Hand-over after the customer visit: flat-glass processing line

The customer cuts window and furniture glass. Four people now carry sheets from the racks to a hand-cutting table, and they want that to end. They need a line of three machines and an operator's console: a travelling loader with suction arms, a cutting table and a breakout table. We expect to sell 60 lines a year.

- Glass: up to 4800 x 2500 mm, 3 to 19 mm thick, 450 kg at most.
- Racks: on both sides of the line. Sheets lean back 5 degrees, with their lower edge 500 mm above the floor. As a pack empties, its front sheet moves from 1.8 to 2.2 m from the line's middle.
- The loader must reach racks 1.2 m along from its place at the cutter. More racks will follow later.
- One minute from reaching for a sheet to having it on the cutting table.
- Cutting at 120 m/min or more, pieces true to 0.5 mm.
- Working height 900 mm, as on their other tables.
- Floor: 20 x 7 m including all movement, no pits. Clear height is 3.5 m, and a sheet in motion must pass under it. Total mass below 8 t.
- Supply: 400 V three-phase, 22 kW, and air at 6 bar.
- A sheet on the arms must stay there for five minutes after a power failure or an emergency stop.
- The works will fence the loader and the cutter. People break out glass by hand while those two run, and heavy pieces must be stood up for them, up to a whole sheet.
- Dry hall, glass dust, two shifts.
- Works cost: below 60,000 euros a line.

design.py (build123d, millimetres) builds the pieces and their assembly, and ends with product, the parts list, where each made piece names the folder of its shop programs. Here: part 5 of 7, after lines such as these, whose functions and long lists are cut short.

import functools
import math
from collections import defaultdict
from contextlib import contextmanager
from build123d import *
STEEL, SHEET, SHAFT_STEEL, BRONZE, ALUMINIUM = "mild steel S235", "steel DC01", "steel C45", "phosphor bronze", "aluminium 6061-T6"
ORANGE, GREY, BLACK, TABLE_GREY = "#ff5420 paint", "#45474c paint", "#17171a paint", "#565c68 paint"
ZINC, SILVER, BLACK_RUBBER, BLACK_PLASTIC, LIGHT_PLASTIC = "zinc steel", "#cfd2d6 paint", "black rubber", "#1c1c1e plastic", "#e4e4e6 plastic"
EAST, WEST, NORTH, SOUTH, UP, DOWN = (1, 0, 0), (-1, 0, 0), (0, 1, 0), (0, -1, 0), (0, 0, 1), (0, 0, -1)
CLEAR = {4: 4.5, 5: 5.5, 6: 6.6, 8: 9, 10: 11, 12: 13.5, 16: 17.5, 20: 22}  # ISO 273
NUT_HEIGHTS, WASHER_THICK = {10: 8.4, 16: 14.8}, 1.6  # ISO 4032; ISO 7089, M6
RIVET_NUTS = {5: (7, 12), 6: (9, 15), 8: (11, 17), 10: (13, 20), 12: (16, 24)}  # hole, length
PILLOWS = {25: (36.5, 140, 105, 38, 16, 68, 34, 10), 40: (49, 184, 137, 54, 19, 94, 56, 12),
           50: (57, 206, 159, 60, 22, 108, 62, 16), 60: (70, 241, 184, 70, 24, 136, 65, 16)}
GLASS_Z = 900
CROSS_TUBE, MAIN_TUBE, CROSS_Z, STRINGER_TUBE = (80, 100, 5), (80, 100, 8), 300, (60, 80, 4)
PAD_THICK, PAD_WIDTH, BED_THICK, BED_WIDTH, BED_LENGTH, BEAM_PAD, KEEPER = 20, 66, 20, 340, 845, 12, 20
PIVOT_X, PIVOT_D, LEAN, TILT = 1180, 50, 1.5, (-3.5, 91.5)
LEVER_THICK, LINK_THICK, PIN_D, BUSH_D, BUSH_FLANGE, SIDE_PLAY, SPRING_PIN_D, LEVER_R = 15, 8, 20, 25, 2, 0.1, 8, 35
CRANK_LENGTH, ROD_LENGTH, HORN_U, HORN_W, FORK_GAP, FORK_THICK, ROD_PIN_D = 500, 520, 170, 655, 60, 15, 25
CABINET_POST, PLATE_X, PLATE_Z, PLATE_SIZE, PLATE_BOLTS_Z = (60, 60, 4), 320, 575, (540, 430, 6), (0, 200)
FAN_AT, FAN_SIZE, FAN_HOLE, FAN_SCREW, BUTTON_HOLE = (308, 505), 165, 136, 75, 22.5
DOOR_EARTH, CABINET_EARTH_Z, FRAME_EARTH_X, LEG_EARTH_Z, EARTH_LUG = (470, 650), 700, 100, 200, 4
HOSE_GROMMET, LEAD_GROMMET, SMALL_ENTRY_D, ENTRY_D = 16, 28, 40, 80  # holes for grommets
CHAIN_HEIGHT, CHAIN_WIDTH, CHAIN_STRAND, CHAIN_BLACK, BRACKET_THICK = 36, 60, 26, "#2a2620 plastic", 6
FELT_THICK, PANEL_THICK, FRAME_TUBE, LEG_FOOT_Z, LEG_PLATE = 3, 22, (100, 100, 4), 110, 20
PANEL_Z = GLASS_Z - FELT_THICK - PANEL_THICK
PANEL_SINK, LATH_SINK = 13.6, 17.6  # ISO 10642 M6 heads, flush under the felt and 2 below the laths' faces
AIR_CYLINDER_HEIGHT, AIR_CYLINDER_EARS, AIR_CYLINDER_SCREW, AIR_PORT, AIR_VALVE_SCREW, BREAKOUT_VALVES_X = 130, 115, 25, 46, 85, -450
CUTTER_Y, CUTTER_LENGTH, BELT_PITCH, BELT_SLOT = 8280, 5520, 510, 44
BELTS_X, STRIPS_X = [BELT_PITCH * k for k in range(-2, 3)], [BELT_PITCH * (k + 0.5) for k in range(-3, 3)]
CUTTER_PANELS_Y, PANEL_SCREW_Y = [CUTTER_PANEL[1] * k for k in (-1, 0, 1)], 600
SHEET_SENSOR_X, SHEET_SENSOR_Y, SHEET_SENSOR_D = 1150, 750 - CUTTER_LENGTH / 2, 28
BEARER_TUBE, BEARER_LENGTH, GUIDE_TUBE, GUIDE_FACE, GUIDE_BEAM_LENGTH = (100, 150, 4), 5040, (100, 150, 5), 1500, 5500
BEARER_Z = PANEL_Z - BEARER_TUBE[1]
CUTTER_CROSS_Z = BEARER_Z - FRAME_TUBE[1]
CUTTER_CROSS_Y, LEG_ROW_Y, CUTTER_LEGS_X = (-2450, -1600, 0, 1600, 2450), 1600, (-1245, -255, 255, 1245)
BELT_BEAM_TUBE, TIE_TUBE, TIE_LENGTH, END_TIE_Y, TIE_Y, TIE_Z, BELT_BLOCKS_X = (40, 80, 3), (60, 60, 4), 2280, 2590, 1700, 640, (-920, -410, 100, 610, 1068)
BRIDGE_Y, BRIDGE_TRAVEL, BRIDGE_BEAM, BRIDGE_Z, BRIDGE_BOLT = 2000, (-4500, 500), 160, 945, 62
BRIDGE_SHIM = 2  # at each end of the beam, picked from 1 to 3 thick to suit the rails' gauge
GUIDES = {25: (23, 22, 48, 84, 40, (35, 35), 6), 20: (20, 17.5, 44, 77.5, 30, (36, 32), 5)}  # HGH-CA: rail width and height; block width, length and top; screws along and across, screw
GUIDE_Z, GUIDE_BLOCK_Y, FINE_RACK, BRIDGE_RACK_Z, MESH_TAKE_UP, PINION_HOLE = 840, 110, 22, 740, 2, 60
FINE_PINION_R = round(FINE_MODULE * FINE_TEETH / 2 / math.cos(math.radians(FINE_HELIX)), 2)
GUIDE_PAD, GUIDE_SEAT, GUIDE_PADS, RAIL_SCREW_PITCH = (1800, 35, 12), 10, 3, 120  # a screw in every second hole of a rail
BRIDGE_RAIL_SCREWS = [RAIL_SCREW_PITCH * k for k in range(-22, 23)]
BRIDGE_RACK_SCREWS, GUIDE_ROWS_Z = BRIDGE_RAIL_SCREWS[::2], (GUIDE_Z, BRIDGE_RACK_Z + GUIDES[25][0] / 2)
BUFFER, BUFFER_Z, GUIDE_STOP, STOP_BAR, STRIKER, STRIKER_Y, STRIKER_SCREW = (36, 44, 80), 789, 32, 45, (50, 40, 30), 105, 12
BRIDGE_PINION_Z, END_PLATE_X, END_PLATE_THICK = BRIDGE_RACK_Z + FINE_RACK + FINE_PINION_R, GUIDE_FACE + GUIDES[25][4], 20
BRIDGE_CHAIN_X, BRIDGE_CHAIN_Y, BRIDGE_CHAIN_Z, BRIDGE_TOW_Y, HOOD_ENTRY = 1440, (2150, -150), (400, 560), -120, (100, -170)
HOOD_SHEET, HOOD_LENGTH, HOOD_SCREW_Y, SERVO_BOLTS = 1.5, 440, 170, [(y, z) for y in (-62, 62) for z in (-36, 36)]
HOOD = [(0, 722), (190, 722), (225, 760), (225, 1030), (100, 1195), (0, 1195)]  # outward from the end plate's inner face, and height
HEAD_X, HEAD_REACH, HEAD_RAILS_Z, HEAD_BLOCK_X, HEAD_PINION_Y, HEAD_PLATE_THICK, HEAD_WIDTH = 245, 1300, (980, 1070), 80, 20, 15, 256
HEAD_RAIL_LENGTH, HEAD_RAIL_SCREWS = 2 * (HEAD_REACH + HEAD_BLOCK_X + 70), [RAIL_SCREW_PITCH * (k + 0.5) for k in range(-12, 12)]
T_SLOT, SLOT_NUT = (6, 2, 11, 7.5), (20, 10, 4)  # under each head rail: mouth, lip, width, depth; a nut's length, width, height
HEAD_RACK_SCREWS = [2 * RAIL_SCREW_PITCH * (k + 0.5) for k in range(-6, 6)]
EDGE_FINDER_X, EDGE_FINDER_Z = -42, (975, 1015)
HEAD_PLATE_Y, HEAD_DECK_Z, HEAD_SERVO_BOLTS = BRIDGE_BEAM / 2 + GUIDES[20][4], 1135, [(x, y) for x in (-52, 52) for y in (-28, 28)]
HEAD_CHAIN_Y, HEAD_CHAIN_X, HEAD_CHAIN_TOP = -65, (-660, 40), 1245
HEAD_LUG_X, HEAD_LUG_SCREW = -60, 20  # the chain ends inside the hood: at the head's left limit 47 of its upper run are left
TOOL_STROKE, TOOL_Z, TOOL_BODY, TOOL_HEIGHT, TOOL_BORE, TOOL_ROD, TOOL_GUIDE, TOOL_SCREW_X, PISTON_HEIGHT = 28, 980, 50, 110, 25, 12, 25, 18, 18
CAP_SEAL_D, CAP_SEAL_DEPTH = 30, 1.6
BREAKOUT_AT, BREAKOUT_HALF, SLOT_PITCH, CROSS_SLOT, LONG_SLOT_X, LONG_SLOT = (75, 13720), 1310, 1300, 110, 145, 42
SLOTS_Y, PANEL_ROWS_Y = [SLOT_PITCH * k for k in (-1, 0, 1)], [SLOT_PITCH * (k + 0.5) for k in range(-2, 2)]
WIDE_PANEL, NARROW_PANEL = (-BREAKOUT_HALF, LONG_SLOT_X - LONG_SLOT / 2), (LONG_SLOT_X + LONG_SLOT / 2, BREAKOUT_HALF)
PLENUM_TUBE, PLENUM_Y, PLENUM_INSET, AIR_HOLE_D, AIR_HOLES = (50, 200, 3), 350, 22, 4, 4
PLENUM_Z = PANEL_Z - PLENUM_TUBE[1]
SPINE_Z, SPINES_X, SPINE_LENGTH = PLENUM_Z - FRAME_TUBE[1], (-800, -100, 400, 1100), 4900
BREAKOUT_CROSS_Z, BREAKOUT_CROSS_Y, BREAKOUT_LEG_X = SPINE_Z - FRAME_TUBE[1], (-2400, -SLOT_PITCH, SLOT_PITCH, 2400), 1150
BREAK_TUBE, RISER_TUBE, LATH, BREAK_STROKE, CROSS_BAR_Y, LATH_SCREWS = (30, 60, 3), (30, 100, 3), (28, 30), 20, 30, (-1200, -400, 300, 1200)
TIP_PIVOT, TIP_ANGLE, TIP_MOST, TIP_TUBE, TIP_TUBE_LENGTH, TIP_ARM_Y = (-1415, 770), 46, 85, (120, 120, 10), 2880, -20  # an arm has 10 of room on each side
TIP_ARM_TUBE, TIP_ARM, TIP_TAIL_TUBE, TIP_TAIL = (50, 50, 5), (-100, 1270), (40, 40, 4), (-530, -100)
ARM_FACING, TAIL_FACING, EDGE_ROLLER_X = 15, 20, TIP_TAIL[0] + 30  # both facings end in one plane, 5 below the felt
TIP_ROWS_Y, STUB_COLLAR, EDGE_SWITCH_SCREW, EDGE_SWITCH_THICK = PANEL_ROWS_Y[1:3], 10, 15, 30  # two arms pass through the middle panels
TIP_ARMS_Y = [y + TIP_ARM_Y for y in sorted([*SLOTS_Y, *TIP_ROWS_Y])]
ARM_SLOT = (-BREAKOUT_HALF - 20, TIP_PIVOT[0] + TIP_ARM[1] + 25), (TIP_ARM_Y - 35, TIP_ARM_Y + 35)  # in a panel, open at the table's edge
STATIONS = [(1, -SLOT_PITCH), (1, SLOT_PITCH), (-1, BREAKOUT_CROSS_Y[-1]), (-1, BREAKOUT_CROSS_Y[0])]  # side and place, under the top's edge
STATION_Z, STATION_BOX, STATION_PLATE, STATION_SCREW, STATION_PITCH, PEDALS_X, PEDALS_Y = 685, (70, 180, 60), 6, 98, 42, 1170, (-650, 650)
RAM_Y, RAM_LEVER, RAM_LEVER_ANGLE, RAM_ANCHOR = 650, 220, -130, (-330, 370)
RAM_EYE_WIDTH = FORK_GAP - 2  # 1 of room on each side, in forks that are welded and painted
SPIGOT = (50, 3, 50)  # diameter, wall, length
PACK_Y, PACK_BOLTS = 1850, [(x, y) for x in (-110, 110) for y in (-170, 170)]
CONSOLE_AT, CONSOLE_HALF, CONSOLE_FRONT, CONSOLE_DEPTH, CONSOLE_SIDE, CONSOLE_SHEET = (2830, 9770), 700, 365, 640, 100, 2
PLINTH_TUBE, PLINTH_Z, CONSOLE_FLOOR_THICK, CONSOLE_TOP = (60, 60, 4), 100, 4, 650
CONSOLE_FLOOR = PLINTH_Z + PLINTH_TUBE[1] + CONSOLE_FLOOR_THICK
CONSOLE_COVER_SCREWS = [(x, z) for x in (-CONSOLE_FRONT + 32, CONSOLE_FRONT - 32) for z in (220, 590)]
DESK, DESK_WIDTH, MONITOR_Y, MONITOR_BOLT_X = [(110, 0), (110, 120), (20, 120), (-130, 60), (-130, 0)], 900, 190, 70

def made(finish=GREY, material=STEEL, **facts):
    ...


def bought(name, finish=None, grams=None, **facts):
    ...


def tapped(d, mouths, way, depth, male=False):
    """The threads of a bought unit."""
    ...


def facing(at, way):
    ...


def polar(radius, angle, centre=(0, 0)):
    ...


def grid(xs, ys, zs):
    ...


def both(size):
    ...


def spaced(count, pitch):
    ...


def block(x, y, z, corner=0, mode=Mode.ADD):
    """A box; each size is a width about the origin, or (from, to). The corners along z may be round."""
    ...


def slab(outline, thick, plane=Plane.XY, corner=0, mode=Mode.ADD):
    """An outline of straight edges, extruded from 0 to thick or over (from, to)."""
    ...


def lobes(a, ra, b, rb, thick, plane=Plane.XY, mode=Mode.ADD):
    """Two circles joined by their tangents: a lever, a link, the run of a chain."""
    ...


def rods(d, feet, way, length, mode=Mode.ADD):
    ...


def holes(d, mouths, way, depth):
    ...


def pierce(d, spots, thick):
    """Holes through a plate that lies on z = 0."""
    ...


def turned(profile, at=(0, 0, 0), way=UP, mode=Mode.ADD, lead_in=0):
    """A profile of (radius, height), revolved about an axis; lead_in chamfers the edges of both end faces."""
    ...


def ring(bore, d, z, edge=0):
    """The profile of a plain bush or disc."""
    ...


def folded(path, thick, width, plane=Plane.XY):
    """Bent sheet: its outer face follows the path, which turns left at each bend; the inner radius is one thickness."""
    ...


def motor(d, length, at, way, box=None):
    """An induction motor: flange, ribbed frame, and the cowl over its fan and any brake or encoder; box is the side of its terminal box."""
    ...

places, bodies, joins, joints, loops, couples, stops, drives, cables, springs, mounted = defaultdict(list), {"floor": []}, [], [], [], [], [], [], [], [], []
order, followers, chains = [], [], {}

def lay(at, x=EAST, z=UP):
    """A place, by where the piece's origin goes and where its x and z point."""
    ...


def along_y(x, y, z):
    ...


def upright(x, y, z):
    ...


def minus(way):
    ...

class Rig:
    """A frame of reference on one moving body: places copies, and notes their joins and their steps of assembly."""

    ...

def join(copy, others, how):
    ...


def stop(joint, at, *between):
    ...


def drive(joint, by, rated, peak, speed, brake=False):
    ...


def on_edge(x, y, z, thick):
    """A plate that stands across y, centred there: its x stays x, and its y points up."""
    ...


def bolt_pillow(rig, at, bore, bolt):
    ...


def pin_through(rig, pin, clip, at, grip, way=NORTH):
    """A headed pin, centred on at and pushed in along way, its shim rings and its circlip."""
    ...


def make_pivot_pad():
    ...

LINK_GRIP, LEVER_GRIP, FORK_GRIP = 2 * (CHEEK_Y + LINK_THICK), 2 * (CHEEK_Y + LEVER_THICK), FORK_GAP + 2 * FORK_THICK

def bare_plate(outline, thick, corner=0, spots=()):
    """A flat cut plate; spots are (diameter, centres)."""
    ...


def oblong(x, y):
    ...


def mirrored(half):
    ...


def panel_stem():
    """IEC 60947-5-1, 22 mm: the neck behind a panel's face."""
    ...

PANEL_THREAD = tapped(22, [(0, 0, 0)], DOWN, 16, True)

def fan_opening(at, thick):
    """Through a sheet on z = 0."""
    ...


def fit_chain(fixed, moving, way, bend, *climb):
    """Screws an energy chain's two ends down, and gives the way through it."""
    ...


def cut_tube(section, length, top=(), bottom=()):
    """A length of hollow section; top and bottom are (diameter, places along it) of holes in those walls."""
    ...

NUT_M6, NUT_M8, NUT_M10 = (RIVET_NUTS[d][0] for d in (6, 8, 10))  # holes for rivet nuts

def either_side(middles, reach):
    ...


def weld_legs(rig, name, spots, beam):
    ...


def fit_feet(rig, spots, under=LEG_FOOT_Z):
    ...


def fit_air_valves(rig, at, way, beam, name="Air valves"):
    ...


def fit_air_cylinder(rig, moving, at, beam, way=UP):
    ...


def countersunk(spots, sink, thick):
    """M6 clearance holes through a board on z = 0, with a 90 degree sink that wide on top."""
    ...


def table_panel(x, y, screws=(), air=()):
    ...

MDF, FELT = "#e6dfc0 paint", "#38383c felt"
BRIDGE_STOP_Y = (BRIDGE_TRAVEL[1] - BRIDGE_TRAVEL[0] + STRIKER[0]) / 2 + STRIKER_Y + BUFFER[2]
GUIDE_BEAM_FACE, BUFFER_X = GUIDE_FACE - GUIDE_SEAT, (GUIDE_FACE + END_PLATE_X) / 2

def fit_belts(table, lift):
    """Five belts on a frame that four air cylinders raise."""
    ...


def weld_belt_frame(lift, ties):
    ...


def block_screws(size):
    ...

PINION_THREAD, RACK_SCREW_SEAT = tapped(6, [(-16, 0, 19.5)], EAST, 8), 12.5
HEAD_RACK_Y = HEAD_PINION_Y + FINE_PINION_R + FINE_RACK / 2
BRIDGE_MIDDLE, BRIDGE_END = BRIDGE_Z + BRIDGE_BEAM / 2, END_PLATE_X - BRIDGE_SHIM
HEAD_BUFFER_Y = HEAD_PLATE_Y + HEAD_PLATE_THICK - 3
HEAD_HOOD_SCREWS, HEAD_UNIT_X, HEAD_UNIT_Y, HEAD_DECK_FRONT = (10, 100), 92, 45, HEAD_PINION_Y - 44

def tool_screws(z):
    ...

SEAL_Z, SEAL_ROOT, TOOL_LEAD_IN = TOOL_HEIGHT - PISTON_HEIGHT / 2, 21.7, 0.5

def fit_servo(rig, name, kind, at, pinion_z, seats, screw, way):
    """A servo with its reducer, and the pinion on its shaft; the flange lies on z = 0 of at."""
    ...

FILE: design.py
def build_head(bridge, rack):
    """Gives the head, and at each end of its travel the side that meets the buffer, with the head plate behind it."""
    head = bridge.on("head", Pos(HEAD_X, 0))
    back, top = HEAD_PLATE_Y + HEAD_PLATE_THICK, HEAD_DECK_Z + HEAD_PLATE_THICK
    seats = [lay((x, BRIDGE_BEAM / 2, z), WEST, NORTH) for z in HEAD_RAILS_Z for x in both(HEAD_BLOCK_X)]
    head.put_all("Head block", seats, EAST, HEAD_RAIL_LENGTH / 2 - HEAD_X + HEAD_BLOCK_X + 50)
    head.put("Head plate", lay((0, HEAD_PLATE_Y, 0), WEST, NORTH), NORTH)
    for at in seats:
        head.on(at=at).screws("Cap screw M5x20", [(x, y, z + HEAD_PLATE_THICK) for x, y, z in block_screws(20)])
    head.put("Head deck", (0, 0, HEAD_DECK_Z))
    head.screws("Cap screw M6x25", grid((-100, 0, 100), [back - HEAD_PLATE_THICK / 2], [top]))
    servo, pinion = fit_servo(head, "head servo", "Head", Pos(0, HEAD_PINION_Y, top), BRIDGE_Z + BRIDGE_BEAM + 13 - top, HEAD_SERVO_BOLTS, "Cap screw M6x20", UP)
    for x, name in zip(both(HEAD_UNIT_X), ("Tool valve", "Oil tank")):
        head.put(name, (x, HEAD_UNIT_Y, top))
        head.screws("Cap screw M5x16", grid([x], either_side([HEAD_UNIT_Y], 34), [top + 6]))
    body = head.on(at=Pos(0, back + TOOL_BODY / 2, TOOL_Z))
    tool, swivel = body.on("tool"), body.on("swivel", Pos(0, 0, -5))
    with body.group("tool", NORTH):
        barrel = body.put("Tool cylinder")
        spring = body.put("Tool spring", (0, 0, TOOL_GUIDE))
        with tool.group("piston"):
            piston = tool.put("Tool piston")
            tool.put("Piston seal", (0, 0, SEAL_Z), UP, 20)
        body.put("Cap seal", (0, 0, TOOL_HEIGHT - CAP_SEAL_DEPTH / 2), UP, 20)
        cap = body.put("Tool cap", (0, 0, TOOL_HEIGHT))
        body.screws("Cap screw M5x20", tool_screws(TOOL_HEIGHT + 10))
        body.put("Hose elbow", lay((0, 0, TOOL_HEIGHT + 10), NORTH), UP, 20)
        tool.step([tool.place("Swivel case", (0, 0, -5)), swivel.place("Scoring wheel")], DOWN, 20)
    body.screws("Cap screw M6x60", grid(both(TOOL_SCREW_X), [TOOL_BODY / 2], [TOOL_HEIGHT / 2]), NORTH)
    body.joint("tool", "slide", tool, (0, 0, 0), DOWN, (0, TOOL_STROKE))
    tool.joint("swivel", "hinge", swivel, (0, 0, -5), UP, holds_by="load")
    stop("tool", 0, piston, cap)
    stop("tool", TOOL_STROKE, piston, barrel)
    springs.append({"copy": spring, "from": body.through((0, 0, TOOL_GUIDE))[0], "to": tool.through((0, 0, TOOL_HEIGHT - PISTON_HEIGHT))[0]})
    drive("tool", [barrel, piston], 265, 280, 200)  # the bore gives 294 N at 6 bar, less the seal's drag; the spring takes 18 to 28 N of it
    head.put("Edge finder", lay((EDGE_FINDER_X, back, 0), WEST, NORTH), NORTH)
    head.screws("Cap screw M5x40", grid([EDGE_FINDER_X], [back + 30], EDGE_FINDER_Z), NORTH)
    head.put("Head chain lug", (HEAD_LUG_X, 0, 0), SOUTH)
    head.screws("Button screw M6x16", grid(either_side([HEAD_LUG_X], HEAD_LUG_SCREW), [HEAD_DECK_FRONT - BRACKET_THICK], [top - HEAD_PLATE_THICK / 2]), SOUTH)
    fixed = (HEAD_CHAIN_X[1] - 30, HEAD_CHAIN_Y, BRIDGE_Z + BRIDGE_BEAM)
    chains["head"] = fit_chain((bridge, fixed), (head, (HEAD_LUG_X, HEAD_CHAIN_Y, HEAD_CHAIN_TOP)), WEST, fixed[0] - HEAD_CHAIN_X[0])
    with head.group("head hood", UP, 450):
        hood = head.put("Head hood", lay((0, 0, 0), NORTH, EAST))
        sides = [head.put("Head hood side", lay((way[0] * (HEAD_WIDTH - HOOD_SHEET) / 2 - HOOD_SHEET / 2, 0, 0), NORTH, EAST), way, weld=hood) for way in (WEST, EAST)]
    for way in (WEST, EAST):
        head.screws("Button screw M5x10", grid([way[0] * HEAD_WIDTH / 2], HEAD_HOOD_SCREWS, [top - HEAD_PLATE_THICK / 2]), way)
    limits = [reach - HEAD_X for reach in both(HEAD_REACH)]
    bridge.joint("head", "slide", head, (HEAD_X, HEAD_PLATE_Y, BRIDGE_MIDDLE), EAST, limits)
    couples.append({"follows": "head servo", "drive": "head", "ratio": math.degrees(1 / FINE_PINION_R), "between": [pinion, rack], "unit": True})
    drive("head", servo, 265, 795, 2500, brake=True)
    return head, dict(zip((WEST, EAST), zip(limits, sides)))


def fit_buffer(rig, at, way, across, grip, screw):
    """A buffer that stands on at and points along way, screwed on from behind through grip."""
    buffer = rig.put("End buffer", lay(at, across, way), way, 30)
    rig.screws(screw, [Vector(at) - Vector(way) * grip], minus(way))
    return buffer


def build_bridge(table):
    bridge = table.on("bridge", Pos(0, BRIDGE_Y))
    half, racks = BRIDGE_BEAM / 2, {}
    for out in (WEST, EAST):
        side = table.on(at=lay((out[0] * GUIDE_FACE, 0, 0), (0, out[0], 0), out))
        side.put("Bridge rail", (0, GUIDE_Z, 0))
        side.screws("Cap screw M6x20", grid(BRIDGE_RAIL_SCREWS, [GUIDE_Z], [GUIDES[25][1] - 9]))
        racks[out] = side.put("Bridge rack", (0, BRIDGE_RACK_Z + FINE_RACK / 2, 0))
        side.screws("Cap screw M6x20", grid(BRIDGE_RACK_SCREWS, [GUIDE_ROWS_Z[1]], [RACK_SCREW_SEAT]))
        bridge.put_all("Bridge block", [lay((out[0] * GUIDE_FACE, y, GUIDE_Z), (0, out[0], 0), out) for y in both(GUIDE_BLOCK_Y)], NORTH, 1000)
        buffers = [fit_buffer(table, (out[0] * BUFFER_X, -way[1] * BRIDGE_STOP_Y, BUFFER_Z), way, EAST, GUIDE_STOP, "Cap screw M10x45") for way in (NORTH, SOUTH)]
    with bridge.group("bridge", UP, 500):
        bridge.put("Bridge beam", (0, 0, BRIDGE_MIDDLE))
        rear = bridge.on(at=lay((0, half, 0), WEST, NORTH))
        for end in (WEST, EAST):
            rear.put_all("Slot nut", grid([x for x in HEAD_RAIL_SCREWS if x * end[0] > 0], HEAD_RAILS_Z, [-T_SLOT[1]]), end, BRIDGE_END)
        rear.put_all("Head rail", grid([0], HEAD_RAILS_Z, [0]))
        rear.screws("Cap screw M5x16", grid(HEAD_RAIL_SCREWS, HEAD_RAILS_Z, [GUIDES[20][1] - 8]))
        rack = bridge.put("Head rack", lay((0, HEAD_RACK_Y, BRIDGE_Z + BRIDGE_BEAM), WEST))
        bridge.screws("Cap screw M6x25", grid(HEAD_RACK_SCREWS, [HEAD_RACK_Y], [BRIDGE_Z + BRIDGE_BEAM + RACK_SCREW_SEAT]))
        head, head_ends = build_head(bridge, rack)
    for out in (WEST, EAST):
        name = "bridge servo" if out == EAST else "second bridge servo"
        end = bridge.on(at=lay((out[0] * END_PLATE_X, 0, 0), (0, out[0], 0), out))
        end.put("Bridge shim", (0, BRIDGE_MIDDLE, -BRIDGE_SHIM))
        with end.group(f"{name} plate"):
            end.put("Bridge end plate")
            strikers = end.put_all("Striker", grid(both(STRIKER_Y), [BUFFER_Z], [-STRIKER[2]]), DOWN)
            end.screws("Cap screw M10x40", grid(either_side(both(STRIKER_Y), STRIKER_SCREW), [BUFFER_Z], [END_PLATE_THICK]))
            seat = (out[0] * HEAD_BUFFER_Y, BRIDGE_MIDDLE, -GUIDE_STOP)
            end.put("Buffer spacer", upright(*seat), DOWN)
            stop("head", *head_ends[out], fit_buffer(end, seat, DOWN, EAST, GUIDE_STOP + END_PLATE_THICK, "Cap screw M10x65"))
        end.screws("Cap screw M10x40", grid(both(BRIDGE_BOLT), either_side([BRIDGE_MIDDLE], BRIDGE_BOLT), [END_PLATE_THICK]))
        for kind, z in (("Washer M6", END_PLATE_THICK), ("Cap screw M6x30", END_PLATE_THICK + WASHER_THICK)):
            end.screws(kind, [(y + j, GUIDE_Z + k, z) for y in both(GUIDE_BLOCK_Y) for j, k, _ in block_screws(25)])
        servo, pinion = fit_servo(end, name, "Bridge", Pos(0, BRIDGE_PINION_Z, END_PLATE_THICK), GUIDE_FACE + 14 - END_PLATE_X - END_PLATE_THICK, SERVO_BOLTS, "Cap screw M8x25", (0, 0, -out[0]))
        couples.append({"follows": name, "drive": "bridge", "ratio": math.degrees(1 / FINE_PINION_R), "between": [pinion, racks[out]], "unit": True})
        cover = bridge.on(at=lay((out[0] * END_PLATE_X, 0, 0), out, (0, -out[0], 0)))
        with cover.group(f"{name} hood", EAST, 250):
            hood = cover.put("Bridge hood")
            for way in (UP, DOWN):
                cover.put("Bridge hood end", (0, 0, way[2] * (HOOD_LENGTH - HOOD_SHEET) / 2 - HOOD_SHEET / 2), way, weld=hood)
            if out == EAST:
                bridge.put("Bridge tow", (0, BRIDGE_TOW_Y, 0), DOWN, weld=hood)
            cover.grommets("Small grommet", [(HOOD_ENTRY[0], HOOD[0][1], -HOOD_ENTRY[1])], SOUTH, hood)
        for z, way in ((HOOD[0][1], SOUTH), (HOOD[-1][1], NORTH)):
            cover.screws("Button screw M5x10", grid([END_PLATE_THICK / 2], [z], both(HOOD_SCREW_Y)), way)
    (bend, fixed), (low, high) = BRIDGE_CHAIN_Y, BRIDGE_CHAIN_Z
    chains["bridge"] = fit_chain((table, (BRIDGE_CHAIN_X, fixed, low)), (bridge, (BRIDGE_CHAIN_X, BRIDGE_TOW_Y, high)), NORTH, bend - fixed)
    table.joint("bridge", "slide", bridge, (0, BRIDGE_Y, GUIDE_Z), NORTH, BRIDGE_TRAVEL)
    for end, striker, buffer in zip(BRIDGE_TRAVEL, strikers, buffers):
        stop("bridge", end, striker, buffer)
    drive("bridge", servo, 1060, 3180, 2500, brake=True)  # both servos together; one is named
    return bridge, head


def build_cutter():
    table = Rig("floor", Pos(0, CUTTER_Y))
    lift, feet = table.on("belt lift"), []
    with table.group("cutter frame"):
        side = table.put("Guide beam", along_y(GUIDE_BEAM_FACE - GUIDE_TUBE[0] / 2, 0, BEARER_Z))
        crosses = table.put_all("Cutter cross member", grid([0], CUTTER_CROSS_Y, [CUTTER_CROSS_Z]), DOWN, weld=side)
        other = table.put("Guide beam", lay((GUIDE_TUBE[0] / 2 - GUIDE_BEAM_FACE, 0, BEARER_Z), SOUTH), weld=crosses)
        for out, beam in ((EAST, side), (WEST, other)):
            face = table.on(at=lay((out[0] * GUIDE_BEAM_FACE, 0, 0), (0, out[0], 0), out))
            for y in spaced(GUIDE_PADS, GUIDE_PAD[0]):
                face.put_all("Guide pad", grid([y], GUIDE_ROWS_Z, [0]), weld=beam)
            face.put_all("Guide stop", [lay((way[0] * BRIDGE_STOP_Y, BUFFER_Z, 0), way) for way in (WEST, EAST)], weld=beam)
        table.put_all("Cutter bearer", [along_y(x, 0, BEARER_Z) for x in STRIPS_X], weld=crosses)
        for end in (-1, 1):
            spots = [(x, end * LEG_ROW_Y) for x in CUTTER_LEGS_X]
            legs = weld_legs(table, "Cutter leg", spots, crosses[CUTTER_CROSS_Y.index(end * LEG_ROW_Y)])
            table.put("Cylinder beam", (0, end * TIE_Y, TIE_Z - AIR_CYLINDER_HEIGHT - FRAME_TUBE[1]), (0, end, 0), weld=legs)
            feet += spots
        table.earth((CUTTER_LEGS_X[-1], LEG_ROW_Y - FRAME_TUBE[0] / 2, LEG_EARTH_Z), SOUTH, legs[-1])
        hangers = [table.put("Bridge tray hanger", lay((BRIDGE_CHAIN_X - 58, y, 0), NORTH, EAST), DOWN, weld=cross) for y, cross in zip(CUTTER_CROSS_Y[2:], crosses[2:])]
        table.put("Bridge chain tray", along_y(BRIDGE_CHAIN_X, 0, BRIDGE_CHAIN_Z[0] - 6), DOWN, weld=hangers)
        ties = lift.put_all("Lift tie", grid([0], both(TIE_Y), [TIE_Z]), EAST, 3000)
        weld_belt_frame(lift, ties)
        fit_feet(table, feet)
    fit_belts(table, lift)
    table.rivet_nuts(6, grid(STRIPS_X, either_side(CUTTER_PANELS_Y, PANEL_SCREW_Y), [PANEL_Z]), UP, "Cutter bearer")
    rows = [table.put_all(name, [along_y(x, y, PANEL_Z) for x in STRIPS_X]) for name, y in zip(("Entry panel", "Cutter panel", "Cutter panel"), CUTTER_PANELS_Y)]
    table.put_all("Sheet sensor", grid(both(SHEET_SENSOR_X), [SHEET_SENSOR_Y], [PANEL_Z + PANEL_THICK]))
    table.screws("Panel nut", grid(both(SHEET_SENSOR_X), [SHEET_SENSOR_Y], [PANEL_Z]), DOWN)
    table.screws("Countersunk screw M6x35", grid(STRIPS_X, either_side(CUTTER_PANELS_Y, PANEL_SCREW_Y), [PANEL_Z + PANEL_THICK]))
    for name, x, panels in zip(["Left felt", *["Cutter felt"] * (len(STRIPS_X) - 2), "Right felt"], STRIPS_X, zip(*rows)):
        table.put(name, along_y(x, 0, GLASS_Z - FELT_THICK), glue=panels)
    return table, lift, *build_bridge(table)


# ================================================================ breakout table
PLENUMS_Y = either_side(PANEL_ROWS_Y, PLENUM_Y)
DUCT_SPINES, BLOWER_HOSE_Y = SPINES_X[1:3], -PACK_Y + 370


def plenum_span(panel):
    return panel[0] + PLENUM_INSET, panel[1] - PLENUM_INSET


def air_holes(panel):
    return [sum(panel) / 2 + x for x in spaced(AIR_HOLES, (panel[1] - panel[0]) / AIR_HOLES)]


def panel_screws(panel):
    return panel[0] + 80, panel[1] - 80


def breakout_panel(panel):
    return table_panel(panel, SLOT_PITCH - CROSS_SLOT, [(x, y) for x in panel_screws(panel) for y in both(PLENUM_Y)], grid(air_holes(panel), both(PLENUM_Y), [0]))


def breakout_felt(panel):
    return bare_plate(oblong(panel, SLOT_PITCH - CROSS_SLOT), FELT_THICK, spots=[(AIR_HOLE_D, grid(air_holes(panel), both(PLENUM_Y), [0]))])


def plenum(panel, duct):
    """A bearer that is also the air's way to the panel."""
    return cut_tube(PLENUM_TUBE, plenum_span(panel), top=[(NUT_M6, panel_screws(panel)), (8, air_holes(panel))], bottom=[(25, [duct])])


@made(MDF, "MDF")
def make_wide_panel():
    return breakout_panel(WIDE_PANEL)


@made(MDF, "MDF")
def make_narrow_panel():
    return breakout_panel(NARROW_PANEL)


@made(FELT, "felt")
def make_wide_felt():
    return breakout_felt(WIDE_PANEL)


@made(FELT, "felt")
def make_narrow_felt():
    return breakout_felt(NARROW_PANEL)


@made(MDF, "MDF")
def make_slotted_panel():
    """A wide panel with a slot for a tipping arm"""
    with BuildPart() as panel:
        add(make_wide_panel())
        block(*ARM_SLOT, (0, PANEL_THICK), corner=10, mode=Mode.SUBTRACT)
    return panel.part


@made(FELT, "felt")
def make_slotted_felt():
    with BuildPart() as felt:
        add(make_wide_felt())
        block(*ARM_SLOT, (0, FELT_THICK), corner=10, mode=Mode.SUBTRACT)
    return felt.part


@made(TABLE_GREY)
def make_long_plenum():
    return plenum(WIDE_PANEL, DUCT_SPINES[0])


@made(TABLE_GREY)
def make_short_plenum():
    return plenum(NARROW_PANEL, DUCT_SPINES[1])


@made(TABLE_GREY)
def make_plenum_cap():
    return bare_plate(oblong(PLENUM_TUBE[0] - 2, PLENUM_TUBE[1] - 2), 3, 4)


@made(TABLE_GREY)
def make_spine_cap():
    return bare_plate(oblong(FRAME_TUBE[0] - 2, FRAME_TUBE[1] - 2), 3, 5)


@made(TABLE_GREY)
def make_duct_spine():
    return cut_tube(FRAME_TUBE, SPINE_LENGTH, top=[(25, PLENUMS_Y)], bottom=[(SPIGOT[0] - 2 * SPIGOT[1], [BLOWER_HOSE_Y])])


@made(TABLE_GREY)
def make_hose_spigot():
    d, wall, length = SPIGOT
    with BuildPart() as spigot:
        turned(ring(d - 2 * wall, d, (0, length)), way=EAST)
    return spigot.part


@made(TABLE_GREY)
def make_outer_spine():
    return cut_tube(FRAME_TUBE, SPINE_LENGTH, top=[(NUT_M8, either_side([y + CROSS_BAR_Y for y in SLOTS_Y], AIR_CYLINDER_EARS))])


@made(TABLE_GREY)
def make_breakout_cross_member():
    return cut_tube(FRAME_TUBE, 2 * BREAKOUT_LEG_X + FRAME_TUBE[0], top=[(NUT_M8, either_side([LONG_SLOT_X], AIR_CYLINDER_EARS)), (NUT_M6, either_side([BREAKOUT_VALVES_X], AIR_VALVE_SCREW))])


@made(TABLE_GREY)
def make_breakout_leg():
    return cut_tube(FRAME_TUBE, (LEG_FOOT_Z + LEG_PLATE, BREAKOUT_CROSS_Z))


TIP_BLOCK_Y = TIP_TUBE_LENGTH / 2 + 12 + STUB_COLLAR + PILLOWS[PIVOT_D][6] / 2 + SIDE_PLAY
OUTRIGGER_TOP = TIP_PIVOT[1] - PILLOWS[PIVOT_D][0] - PAD_THICK


@made(TABLE_GREY)
def make_outrigger():
    """It ends with its bearing, which a sheet on the raised arms clears by 25."""
    return cut_tube(CROSS_TUBE, (TIP_PIVOT[0] - PILLOWS[PIVOT_D][1] / 2, SPINES_X[0] - FRAME_TUBE[0] / 2))


@made()
def make_tipping_pad():
    """A pivot pad with room for a keeper on the side toward the table"""
    end = PILLOWS[PIVOT_D][1] / 2
    with BuildPart() as pad:
        add(make_pivot_pad())
        block((end - 12, end + KEEPER + 6), PAD_WIDTH, (0, PAD_THICK), corner=5)
    return pad.part


@made(TABLE_GREY)
def make_outrigger_gusset():
    """It reaches round under the spine"""
    side, under = SPINES_X[0] - FRAME_TUBE[0] / 2, OUTRIGGER_TOP - CROSS_TUBE[1]
    return bare_plate([(side - 350, under), (side - 350, under - 10), (side - 20, SPINE_Z - 35), (side + 90, SPINE_Z - 35), (side + 90, SPINE_Z), (side, SPINE_Z), (side, under)], 12)


@made(TABLE_GREY)
def make_ram_anchor():
    """It runs under both duct spines, which take the ram's moment as a couple: 9 kN each with the heaviest sheet"""
    (x, z), near, far = RAM_ANCHOR, DUCT_SPINES[0] - FRAME_TUBE[0] / 2 - 10, DUCT_SPINES[1] + FRAME_TUBE[0] / 2 + 10
    outline = [(far, SPINE_Z), (near, SPINE_Z), (x - 45, z + 25), (x - 25, z - 45), (x + 50, z - 45), (DUCT_SPINES[0], SPINE_Z - 150), (far, SPINE_Z - 40)]
    return bare_plate(outline, FORK_THICK, spots=[(ROD_PIN_D, [RAM_ANCHOR])])


PACK_Z, PACK_X = 180, 145


@made(TABLE_GREY)
def make_pack_shelf():
    return bare_plate(oblong(420, 1000), 10, spots=[(10, PACK_BOLTS)])


@made(TABLE_GREY)
def make_shelf_hanger():
    return cut_tube(CABINET_POST, (PACK_Z, BREAKOUT_CROSS_Z + 80))


def pack_foot():
    block(260, 380, (0, 8), corner=10)
    pierce(CLEAR[10], PACK_BOLTS, 8)


@bought("centrifugal blower 400 V 3 kW with two outlets", "#4a5a6a paint", 48000)
def make_blower():
    with BuildPart() as blower:
        pack_foot()
        block(160, (-150, 130), (8, 100))
        motor(190, 300, (0, 20, 190), SOUTH, EAST)
        turned([(0, 0), (150, 0), (172, 20), (172, 90), (150, 110), (70, 110), (70, 135), (0, 135)], (0, 20, 190), NORTH)
        rods(SPIGOT[0], grid(both(110), [75], [110]), NORTH, 100)
    return blower.part


@bought("hydraulic power pack 400 V 1.5 kW, 100 bar, 4 l/min, with 4/3 valve", "#4a5a6a paint", 34000)
def make_power_pack():
    with BuildPart() as pack:
        pack_foot()
        block(180, 130, (8, 200), corner=6)
        motor(170, 280, (0, 65, 115), NORTH, UP)
        turned([(0, 0), (88, 0), (88, 230), (70, 250), (0, 250)], (0, -65, 115), SOUTH)
        block(150, 46, (200, 260), corner=4)
    return pack.part


def break_carrier(length, cylinders, screws=()):
    """The cylinders' screws bear on its floor, and pass through its top."""
    spots = either_side(cylinders, AIR_CYLINDER_SCREW)
    return cut_tube(BREAK_TUBE, length, top=[(15, spots), *([(NUT_M6, screws)] if screws else [])], bottom=[(CLEAR[8], spots)])


def lath(length, screws):
    with BuildPart() as strip:
        block(length, LATH[0], (0, LATH[1]))
        countersunk([(x, 0) for x in screws], LATH_SINK, LATH[1])
    return strip.part


LONG_LATH, LONG_LATH_SCREWS, LATH_Z = SLOT_PITCH - CROSS_SLOT, both(450), GLASS_Z - 5 - LATH[1]
LATH_SEAT_Z = LATH_Z + LATH[1] - (LATH_SINK - PANEL_SINK) / 2


@made(TABLE_GREY)
def make_cross_bar():
    return break_carrier(2 * BREAKOUT_HALF, SPINES_X[::3], LATH_SCREWS)


@made("beech", "beech")
def make_cross_lath():
    return lath(2 * BREAKOUT_HALF, LATH_SCREWS)


@made(TABLE_GREY)
def make_long_bar():
    return break_carrier(2 * PANEL_ROWS_Y[-1] + LONG_LATH - 500, both(SLOT_PITCH))


@made(TABLE_GREY)
def make_lath_riser():
    return cut_tube(RISER_TUBE, LONG_LATH, top=[(NUT_M6, LONG_LATH_SCREWS)])


@made("beech", "beech")
def make_long_lath():
    return lath(LONG_LATH, LONG_LATH_SCREWS)


@made(ORANGE, "structural steel S355")
def make_torque_tube():
    return cut_tube(TIP_TUBE, TIP_TUBE_LENGTH)


@made(ORANGE)
def make_torque_tube_end():
    return bare_plate(oblong(TIP_TUBE[0] - 4, TIP_TUBE[1] - 4), 12, 20, [(PIVOT_D + 0.5, [(0, 0)])])


@made(ORANGE)
def make_stub_collar():
    """It keeps the torque tube's end clear of the bearing's pad and outrigger"""
    with BuildPart() as collar:
        turned(ring(PIVOT_D + 0.5, 70, (0, STUB_COLLAR)))
    return collar.part


@made(ORANGE)
def make_tipping_arm():
    return cut_tube(TIP_ARM_TUBE, TIP_ARM)


@made(ORANGE)
def make_arm_plug():
    return bare_plate(oblong(TIP_ARM_TUBE[0] - 2, TIP_ARM_TUBE[1] - 2), 6, 5)


@made(ORANGE)
def make_arm_tail():
    width, height, wall = TIP_TAIL_TUBE
    with BuildPart() as tail:
        add(cut_tube(TIP_TAIL_TUBE, (TIP_TAIL[0], TIP_TAIL[1] - 6), top=[(NUT_M10, [EDGE_ROLLER_X])]))
        holes(RIVET_NUTS[5][0], grid(either_side([EDGE_ROLLER_X], EDGE_SWITCH_SCREW), [-width / 2], [height / 2]), NORTH, wall)
    return tail.part


FACING = "#ff5420 rubber"


@bought("polyurethane strip 35 x 15, sold by the metre", FACING, 860, material="TPU")
def make_arm_facing():
    return bare_plate(oblong(TIP_ARM, 35), ARM_FACING)


@bought("polyurethane strip 25 x 20, sold by the metre", FACING, 220, material="TPU")
def make_tail_facing():
    """It carries the edge of a thin sheet onto the roller's tread."""
    return bare_plate(oblong((EDGE_ROLLER_X + 22, TIP_TAIL[1] - 6), 25), TAIL_FACING)


@bought("edge stop roller 40 x 70, polyurethane, stud M10", "#4a2a20 plastic", 160, threads=tapped(10, [(0, 0, 0)], DOWN, 18, True))
def make_edge_roller():
    with BuildPart() as roller:
        turned([(0, -18), (5, -18), (5, 0), (12, 0), (12, 8), (20, 8), (20, 76), (17, 80), (0, 80)])
    return roller.part


@bought("limit switch with flat plunger 14 across, 6 of travel, 24 V 3 A, IP65", BLACK_PLASTIC, 110)
def make_edge_switch():
    """On a tail's side: the glass presses it 3 in as it meets the roller. x is measured from the roller's axis, y from the tail's top"""
    with BuildPart() as switch:
        block((-24, 24), (-36, -4), (0, EDGE_SWITCH_THICK), corner=3)
        block((-24, 8), (-10, 36), (5, EDGE_SWITCH_THICK), corner=3)
        rods(14, [(6, 26, 17)], EAST, 17)
        pierce(CLEAR[5], [(x, -TIP_TAIL_TUBE[1] / 2) for x in both(EDGE_SWITCH_SCREW)], EDGE_SWITCH_THICK)
    return switch.part


@made(ORANGE)
def make_arm_gusset():
    half = TIP_TUBE[0] / 2
    return bare_plate([(half, half), (half, -30), (half + 150, -30), (500, half - 10), (500, half)], 12)


@made(ORANGE)
def make_ram_lever():
    half, pin = TIP_TUBE[0] / 2, polar(RAM_LEVER, RAM_LEVER_ANGLE)
    with BuildPart() as lever:
        lobes((-5, -5), half + 17, pin, 38, FORK_THICK)
        block((-half, 80), (-half, 80), (0, FORK_THICK), mode=Mode.SUBTRACT)
        pierce(ROD_PIN_D, [pin], FORK_THICK)
    return lever.part


def ram_pin(angle):
    return polar(RAM_LEVER, RAM_LEVER_ANGLE + angle, TIP_PIVOT)


RAM = "hydraulic cylinder 80/40 x 290 with load-holding valve"
RAM_LENGTH = math.dist(RAM_ANCHOR, ram_pin(TIP_ANGLE))
RAM_RANGE = [round(math.dist(RAM_ANCHOR, ram_pin(angle)) - RAM_LENGTH, 1) for angle in (TIP_MOST, 0)]
RAM_BARREL, RAM_PISTON = 620, 390


def ram_eye(x):
    turned(ring(0, 56, RAM_EYE_WIDTH), (x, 0, 0))


@bought(RAM, BLACK, 14000)
def make_ram_barrel():
    with BuildPart() as barrel:
        ram_eye(0)
        turned([(0, 20), (22, 20), (22, 110), (47, 120), (47, RAM_BARREL), (0, RAM_BARREL)], way=EAST)
        block((140, 220), 50, (40, 80), corner=4)
        holes(80.05, [(RAM_PISTON + RAM_RANGE[0], 0, 0)], EAST, RAM_RANGE[1] - RAM_RANGE[0] + 30)
        holes(40.05, [(RAM_PISTON, 0, 0)], EAST, RAM_BARREL)
        holes(ROD_PIN_D, [(0, 0, -40)], UP, 80)
    return barrel.part


@bought(RAM, "chrome", 8000)
def make_ram_rod():
    with BuildPart() as rod:
        ram_eye(RAM_LENGTH)
        turned([(0, RAM_PISTON), (40, RAM_PISTON), (40, RAM_PISTON + 30), (20, RAM_PISTON + 30), (20, RAM_LENGTH - 16), (0, RAM_LENGTH - 16)], way=EAST)
        holes(ROD_PIN_D, [(RAM_LENGTH, 0, -40)], UP, 80)
    return rod.part


STATION_BUTTONS = [(0, STATION_Z + z, STATION_BOX[2]) for z in spaced(4, STATION_PITCH)]
STATION_SCREWS, STATION_X = [(0, STATION_Z + z) for z in both(STATION_SCREW)], BREAKOUT_LEG_X + FRAME_TUBE[0] / 2


@made(TABLE_GREY)
def make_station_plate():
    return bare_plate(oblong(FRAME_TUBE[0] - 2, (BREAKOUT_CROSS_Z + 1, STATION_Z + STATION_SCREW + 12)), STATION_PLATE, 5, [(5, STATION_SCREWS)])

@bought("push-button box for four units 22 mm, with their fixing rings, IP65", "#f2c81c plastic", 320, threads=tapped(22, STATION_BUTTONS, DOWN, 8))
def make_station_box():
    width, height, depth = STATION_BOX
    with BuildPart() as box:
        block(30, (STATION_Z - STATION_SCREW - 8, STATION_Z + STATION_SCREW + 8), (0, 4), corner=4)
        block(width, (STATION_Z - height / 2, STATION_Z + height / 2), (0, depth), corner=6)
        block(width - 6, (STATION_Z - height / 2 + 3, STATION_Z + height / 2 - 3), (3, depth - 8), corner=3, mode=Mode.SUBTRACT)
        holes(22, STATION_BUTTONS, DOWN, 8)
        pierce(CLEAR[5], STATION_SCREWS, 4)
    return box.part


@bought("foot switch with four pedals under a hood, 24 V 3 A", "#f2c81c paint", 5200)
def make_foot_switch():
    """A pedal for each break bar; it lies on the floor, open toward +x"""
    with BuildPart() as switch:
        block(200, 520, (0, 130), corner=8)
        block((-70, 100), 512, (6, 126), mode=Mode.SUBTRACT)
        for y in spaced(4, 125):
            slab([(-70, 6), (80, 6), (80, 20), (-70, 45)], (y - 40, y + 40), Plane.XZ)
    return switch.part


def station_face(table, side, y):
    return table.on(at=lay((side * STATION_X, y, 0), (0, side, 0), (side, 0, 0)))


def fit_controls(table):
    """Each station has, from below: air cushion, arms down and arms up (both hold-to-run), and the emergency stop."""
    for side, y in STATIONS:
        face = station_face(table, side, y).on(at=Pos(0, 0, STATION_PLATE))
        face.put("Station box")
        face.screws("Button screw M5x10", [(*at, 4) for at in STATION_SCREWS])
        face.screws("Push button", STATION_BUTTONS[:-1])
        face.screws("Stop button", STATION_BUTTONS[-1:])
    table.put_all("Foot switch", grid([PEDALS_X], PEDALS_Y, [0]), EAST, 300)


def weld_breakout_frame(table):
    spines = []
    cross = table.put("Breakout cross member", (0, BREAKOUT_CROSS_Y[0], BREAKOUT_CROSS_Z))
    for x in SPINES_X:
        spines.append(table.put("Duct spine" if x in DUCT_SPINES else "Outer spine", along_y(x, 0, SPINE_Z), weld=cross))
        if x in DUCT_SPINES:
            table.put("Hose spigot", lay((x, BLOWER_HOSE_Y, SPINE_Z), DOWN, EAST), DOWN, weld=spines[-1])
        for way in (SOUTH, NORTH) * (x in DUCT_SPINES):
            table.put("Spine cap", lay((x, way[1] * SPINE_LENGTH / 2, SPINE_Z + FRAME_TUBE[1] / 2), EAST, way), way, weld=spines[-1])
    crosses = [cross, *table.put_all("Breakout cross member", grid([0], BREAKOUT_CROSS_Y[1:], [BREAKOUT_CROSS_Z]), DOWN, weld=spines)]
    legs = [weld_legs(table, "Breakout leg", [(x, y) for x in both(BREAKOUT_LEG_X)], cross) for cross, y in zip(crosses, BREAKOUT_CROSS_Y)]
    table.earth((BREAKOUT_LEG_X, BREAKOUT_CROSS_Y[0] + FRAME_TUBE[0] / 2, LEG_EARTH_Z), NORTH, legs[0][1])
    for name, panel, under in (("Long plenum", WIDE_PANEL, spines[:2]), ("Short plenum", NARROW_PANEL, spines[2:])):
        for y in PLENUMS_Y:
            with table.group(f"{name.lower()} {y:.0f}"):
                bearer = table.put(name, (0, y, PLENUM_Z))
                for x, way in zip(plenum_span(panel), (WEST, EAST)):
                    table.put("Plenum cap", lay((x, y, PLENUM_Z + PLENUM_TUBE[1] / 2), NORTH, way), way, weld=bearer)
            join(bearer, under, "weld")
    for y in both(TIP_BLOCK_Y):
        outrigger = table.put("Outrigger", (0, y, OUTRIGGER_TOP - CROSS_TUBE[1]), WEST, weld=spines[0])
        table.put("Outrigger gusset", on_edge(0, y, 0, 12), (-1, 0, -1), weld=[outrigger, spines[0]])
        pad = table.put("Tipping pad", (TIP_PIVOT[0], y, OUTRIGGER_TOP), weld=outrigger)
        table.put("Keeper", along_y(TIP_PIVOT[0] + (PILLOWS[PIVOT_D][1] + KEEPER) / 2, y, OUTRIGGER_TOP + PAD_THICK), weld=pad)
    table.put_all("Ram anchor", [on_edge(0, y, 0, FORK_THICK) for y in either_side([RAM_Y], (FORK_GAP + FORK_THICK) / 2)], DOWN, weld=spines[1:3])
    for side, y in STATIONS:
        station_face(table, side, y).put("Station plate", weld=crosses[BREAKOUT_CROSS_Y.index(y)])
    for end in (-1, 1):
        hangers = []
        for y, cross in zip((-1, 1), crosses[:2] if end < 0 else crosses[2:]):
            hangers += table.put_all("Shelf hanger", [lay((x, end * PACK_Y + y * 500, 0), UP, (0, -y, 0)) for x in either_side([PACK_X], 175)], DOWN, weld=cross)
        table.put("Pack shelf", (PACK_X, end * PACK_Y, PACK_Z - 10), DOWN, weld=hangers)
    fit_feet(table, [(x, y) for x in both(BREAKOUT_LEG_X) for y in BREAKOUT_CROSS_Y])


def fit_break_bar(table, name, carrier, at, cylinders, beam, weld=lambda bar, tube: None):
    bar = table.on(name)
    units = [fit_air_cylinder(table, bar, spot, beam) for spot in cylinders]
    with bar.group(name):
        weld(bar, bar.put(carrier, at))
    for spot in cylinders:
        along = Plane(at).x_dir * AIR_CYLINDER_SCREW
        top = spot.position + Vector(UP) * (AIR_CYLINDER_HEIGHT + BREAK_TUBE[2])
        bar.screws("Cap screw M8x16", [top - along, top + along])
    table.joint(name, "slide", bar, at.position, UP, (0, BREAK_STROKE))
    for end in (0, BREAK_STROKE):
        stop(name, end, *units[0])
    drive(name, units[0], 5400, 6000, 50)  # both cylinders together, at 6 bar; one is named
    return bar


def tipping_arms(table):
    return table.on("tipping arms", Pos(TIP_PIVOT[0], 0, TIP_PIVOT[1]) * Rot(0, -TIP_ANGLE, 0))


def fit_tipping_arms(table):
    arms = tipping_arms(table)
    half, blocks = TIP_TUBE[0] / 2, [Pos(TIP_PIVOT[0], y, TIP_PIVOT[1]) for y in both(TIP_BLOCK_Y)]
    tail_top, faced = half + TIP_ARM_TUBE[1] + ARM_FACING - TAIL_FACING, []
    with table.group("tipping arms", (-1, 0, 1), 400):
        beam = arms.put("Torque tube", along_y(0, 0, -half))
        for way in (SOUTH, NORTH):
            with arms.group(f"torque tube end {way[1]:+}", way):
                end = arms.put("Torque tube end", lay((0, way[1] * TIP_TUBE_LENGTH / 2, 0), EAST, way))
                arms.put("Pivot stub", facing((0, way[1] * TIP_TUBE_LENGTH / 2, 0), way).location, minus(way), weld=end)
                arms.put("Stub collar", facing((0, way[1] * (TIP_TUBE_LENGTH / 2 + 12), 0), way).location, way, weld=end)
            join(end, beam, "weld")
        for y in TIP_ARMS_Y:
            arm = arms.put("Tipping arm", (0, y, half), weld=beam)
            for x, way in zip(TIP_ARM[::-1], (EAST, WEST)):
                plug = arms.put("Arm plug", lay((x, y, half + TIP_ARM_TUBE[1] / 2), NORTH, way), way, weld=arm)
            tail = arms.put("Arm tail", (0, y, tail_top - TIP_TAIL_TUBE[1]), WEST, weld=plug)
            faced += [("Arm facing", (0, y, half + TIP_ARM_TUBE[1]), arm), ("Tail facing", (0, y, tail_top), tail)]
            arms.put("Arm gusset", on_edge(0, y, 0, 12), (1, 0, -1), weld=[beam, arm])
        arms.put_all("Ram lever", [on_edge(0, y, 0, FORK_THICK) for y in either_side([RAM_Y], (FORK_GAP + FORK_THICK) / 2)], (-1, 0, -1), weld=beam)
        for name, at, steel in faced:
            arms.put(name, at, glue=steel)
        seats = [(EDGE_ROLLER_X, y, tail_top) for y in TIP_ARMS_Y]
        arms.rivet_nuts(10, seats, UP, "Arm tail")
        arms.screws("Edge roller", seats)
        sides, screws_x, screws_z = [y - TIP_TAIL_TUBE[0] / 2 for y in TIP_ARMS_Y], either_side([EDGE_ROLLER_X], EDGE_SWITCH_SCREW), tail_top - TIP_TAIL_TUBE[1] / 2
        arms.rivet_nuts(5, grid(screws_x, sides, [screws_z]), SOUTH, "Arm tail")
        arms.put_all("Edge switch", [lay((EDGE_ROLLER_X, y, tail_top), EAST, SOUTH) for y in sides], SOUTH)
        arms.screws("Cap screw M5x40", grid(screws_x, [y - EDGE_SWITCH_THICK for y in sides], [screws_z]), SOUTH)
        for at, way in zip(blocks, (SOUTH, NORTH)):
            table.put("Pivot pillow block", at, way, 100)
    for at in blocks:
        bolt_pillow(table, at, PIVOT_D, "Bolt M16x40")
    (anchor_x, anchor_z), (pin_x, pin_z) = RAM_ANCHOR, ram_pin(TIP_ANGLE)
    barrel = table.on("ram barrel", lay((anchor_x, RAM_Y, anchor_z), (pin_x - anchor_x, 0, pin_z - anchor_z), SOUTH))
    rod = barrel.on("ram rod")
    ram = table.step([barrel.place("Ram barrel"), rod.place("Ram rod")], DOWN, 200)
    pin_through(table, "Rod pin", "Rod circlip", (anchor_x, RAM_Y, anchor_z), FORK_GRIP)
    pin_through(table.on(arms.body), "Rod pin", "Rod circlip", (pin_x, RAM_Y, pin_z), FORK_GRIP)
    table.joint("tipping arms", "hinge", arms, (TIP_PIVOT[0], 0, TIP_PIVOT[1]), SOUTH)
    table.joint("ram swing", "hinge", barrel, (anchor_x, RAM_Y, anchor_z), SOUTH)
    barrel.joint("ram", "slide", rod, (RAM_PISTON, 0, 0), EAST, RAM_RANGE)
    rod.loop(arms, (RAM_LENGTH, 0, 0), UP)
    for end in RAM_RANGE:
        stop("ram", end, *ram)
    drive("ram", ram, 37000, 37000, 15, brake=True)
    return barrel


def build_breakout():
    table = Rig("floor", Pos(*BREAKOUT_AT))
    with table.group("breakout frame"):
        weld_breakout_frame(table)
    for end, name in ((-1, "Blower"), (1, "Power pack")):
        table.put(name, (PACK_X, end * PACK_Y, PACK_Z), WEST, 400)
        table.screws("Bolt M10x20", [(PACK_X + x, end * PACK_Y + y, PACK_Z + 8) for x, y in PACK_BOLTS])
    fit_air_valves(table, (BREAKOUT_VALVES_X, -SLOT_PITCH, SPINE_Z), UP, "Breakout cross member")
    fit_air_valves(table, (BREAKOUT_VALVES_X, BREAKOUT_CROSS_Y[0], SPINE_Z), UP, "Breakout cross member", "Dump valve")
    fit_controls(table)

    def risers(bar, carrier):
        bar.put_all("Lath riser", [along_y(LONG_SLOT_X, y, LATH_Z - RISER_TUBE[1]) for y in PANEL_ROWS_Y], weld=carrier)

    low = SPINE_Z + AIR_CYLINDER_HEIGHT
    bar = fit_break_bar(table, "long bar", "Long bar", along_y(LONG_SLOT_X, 0, low), [Pos(LONG_SLOT_X, y, SPINE_Z) for y in both(SLOT_PITCH)], "Breakout cross member", risers)
    bar.rivet_nuts(6, grid([LONG_SLOT_X], either_side(PANEL_ROWS_Y, LONG_LATH_SCREWS[1]), [LATH_Z]), UP, "Lath riser")
    bar.put_all("Long lath", [along_y(LONG_SLOT_X, y, LATH_Z) for y in PANEL_ROWS_Y])
    bar.screws("Countersunk screw M6x40", grid([LONG_SLOT_X], either_side(PANEL_ROWS_Y, LONG_LATH_SCREWS[1]), [LATH_SEAT_Z]))
    for k, y in enumerate([slot + CROSS_BAR_Y for slot in SLOTS_Y], 1):
        bar = fit_break_bar(table, f"cross bar {k}", "Cross bar", Pos(0, y, LATH_Z - BREAK_TUBE[1]), [along_y(x, y, PLENUM_Z) for x in SPINES_X[::3]], "Outer spine")
        bar.rivet_nuts(6, grid(LATH_SCREWS, [y], [LATH_Z]), UP, "Cross bar")
        bar.put("Cross lath", (0, y, LATH_Z))
        bar.screws("Countersunk screw M6x40", grid(LATH_SCREWS, [y], [LATH_SEAT_Z]))
    barrel = fit_tipping_arms(table)
    for kind, panel, bearer in (("Wide", WIDE_PANEL, "Long plenum"), ("Narrow", NARROW_PANEL, "Short plenum")):
        table.rivet_nuts(6, grid(panel_screws(panel), PLENUMS_Y, [PANEL_Z]), UP, bearer)
        kinds = ["Slotted" if kind == "Wide" and y in TIP_ROWS_Y else kind for y in PANEL_ROWS_Y]
        boards = [table.put(f"{name} panel", (0, y, PANEL_Z)) for name, y in zip(kinds, PANEL_ROWS_Y)]
        table.screws("Countersunk screw M6x35", grid(panel_screws(panel), PLENUMS_Y, [PANEL_Z + PANEL_THICK]))
        for name, board, y in zip(kinds, boards, PANEL_ROWS_Y):
            table.put(f"{name} felt", (0, y, GLASS_Z - FELT_THICK), glue=board)
    return table, barrel


# ================================================================ console
CONSOLE_CEILING, CONSOLE_RETURN = CONSOLE_TOP - CONSOLE_SHEET, 50
CONSOLE_END = [(CONSOLE_FRONT, -CONSOLE_DEPTH / 2), (CONSOLE_HALF, -CONSOLE_SIDE / 2), (CONSOLE_HALF, CONSOLE_SIDE / 2), (CONSOLE_FRONT, CONSOLE_DEPTH / 2)]
CONSOLE_FEET, CONSOLE_POST_Y, CONSOLE_PLATE_Z = [(x, y) for x in both(CONSOLE_FRONT + 70) for y in both(150)], 110, 395
CONSOLE_PLATES = {-1: lay((0, CONSOLE_POST_Y, CONSOLE_PLATE_Z), EAST, SOUTH), 1: lay((0, CONSOLE_POST_Y + CABINET_POST[1], CONSOLE_PLATE_Z), WEST, NORTH)}
DESK_BUTTONS_X, HANDLE_AT = (-390, -330, 390), (220, 400)
CONSOLE_ENTRY, CONSOLE_GLAND, CONSOLE_EARTH, COVER_EARTH = (-560, 0), (-560, 90), (-400, -120), (-280, 560)
CONSOLE_FANS = [(x, 270) for x in both(220)]  # in the rear cover, which carries nothing above 24 V
CONSOLE_SWITCH = (-330, 220)  # in the welded top, behind the desk


@made(BLACK)
def make_plinth_rail():
    return cut_tube(PLINTH_TUBE, 2 * CONSOLE_FRONT)


@made(BLACK)
def make_plinth_end():
    return cut_tube(PLINTH_TUBE, CONSOLE_DEPTH - 2 * PLINTH_TUBE[0])


@made(BLACK, threads=tapped(20, [(x, 0, 0) for x in both(CONSOLE_FEET[-1][1])], UP, LEG_PLATE))
def make_plinth_foot_plate():
    return bare_plate(oblong(2 * CONSOLE_FEET[-1][1] + 70, (-35, 70)), LEG_PLATE, spots=[(20, [(x, 0) for x in both(CONSOLE_FEET[-1][1])])])


@made(BLACK)
def make_console_floor():
    return bare_plate(mirrored(CONSOLE_END), CONSOLE_FLOOR_THICK, spots=[(ENTRY_D, [CONSOLE_ENTRY]), (BUTTON_HOLE, [CONSOLE_GLAND])])


@made(ORANGE, SHEET)
def make_console_top():
    screws = [(x, MONITOR_Y) for x in both(MONITOR_BOLT_X)]
    with BuildPart() as top:
        slab(mirrored(CONSOLE_END), CONSOLE_SHEET)
        block(DESK_WIDTH - 30, (DESK[-1][0] + 15, DESK[0][0] - 15), (0, CONSOLE_SHEET), corner=20, mode=Mode.SUBTRACT)
        pierce(CLEAR[6], screws, CONSOLE_SHEET)
        pierce(SMALL_ENTRY_D, [(0, MONITOR_Y + 70)], CONSOLE_SHEET)
        pierce(BUTTON_HOLE, [CONSOLE_SWITCH], CONSOLE_SHEET)
    return top.part


@made(ORANGE, SHEET)
def make_console_end():
    (x, front), *_, (_, back) = CONSOLE_END
    with BuildPart() as end:
        folded([(x - CONSOLE_RETURN, front), *CONSOLE_END, (x - CONSOLE_RETURN, back)], CONSOLE_SHEET, (CONSOLE_FLOOR, CONSOLE_CEILING))
        holes(RIVET_NUTS[5][0], [(x, front, z) for x, z in CONSOLE_COVER_SCREWS if x > 0], NORTH, CONSOLE_DEPTH)
    return end.part


@made(ORANGE, SHEET)
def make_console_cover():
    outline = oblong(2 * CONSOLE_FRONT - 20, (CONSOLE_FLOOR + 4, CONSOLE_CEILING - 2))
    return bare_plate(outline, CONSOLE_SHEET, 4, [(CLEAR[5], CONSOLE_COVER_SCREWS), (BUTTON_HOLE, [HANDLE_AT])])


@made(ORANGE, SHEET)
def make_console_rear_cover():
    with BuildPart() as cover:
        add(make_console_cover())
        for at in CONSOLE_FANS:
            fan_opening(at, CONSOLE_SHEET)
    return cover.part


@bought("cover handle 22 mm", "chrome", 70, threads=PANEL_THREAD)
def make_cover_handle():
    with BuildPart() as handle:
        panel_stem()
        block(28, (-30, 70), (0, 12), corner=8)
    return handle.part


@made(BLACK)
def make_console_post():
    bolts = [(NUT_M10, [CONSOLE_PLATE_Z + z for z in PLATE_BOLTS_Z])]
    return cut_tube(CABINET_POST, (CONSOLE_FLOOR, CONSOLE_CEILING - 15), top=bolts, bottom=bolts)


DESK_SLOPE = Vector(0, DESK[2][0] - DESK[3][0], DESK[2][1] - DESK[3][1])
DESK_FACE = lay((0, (DESK[2][0] + DESK[3][0]) / 2, (DESK[2][1] + DESK[3][1]) / 2), EAST, Vector(EAST).cross(DESK_SLOPE))
KEYBOARD_SCREWS, KEYBOARD_LEAD_X = [(x, 0) for x in both(215)], 150


@made(BLACK, SHEET)
def make_desk():
    with BuildPart() as desk:
        folded(DESK, CONSOLE_SHEET, DESK_WIDTH, Plane.YZ)
        face = Plane(DESK_FACE)
        holes(BUTTON_HOLE, [face.from_local_coords((x, 0)) for x in (*DESK_BUTTONS_X, KEYBOARD_LEAD_X)], -face.z_dir, CONSOLE_SHEET)
        holes(CLEAR[5], [face.from_local_coords(at) for at in KEYBOARD_SCREWS], -face.z_dir, CONSOLE_SHEET)
    return desk.part


@made(BLACK, SHEET)
def make_desk_end():
    return bare_plate(DESK, CONSOLE_SHEET, 2 * CONSOLE_SHEET)
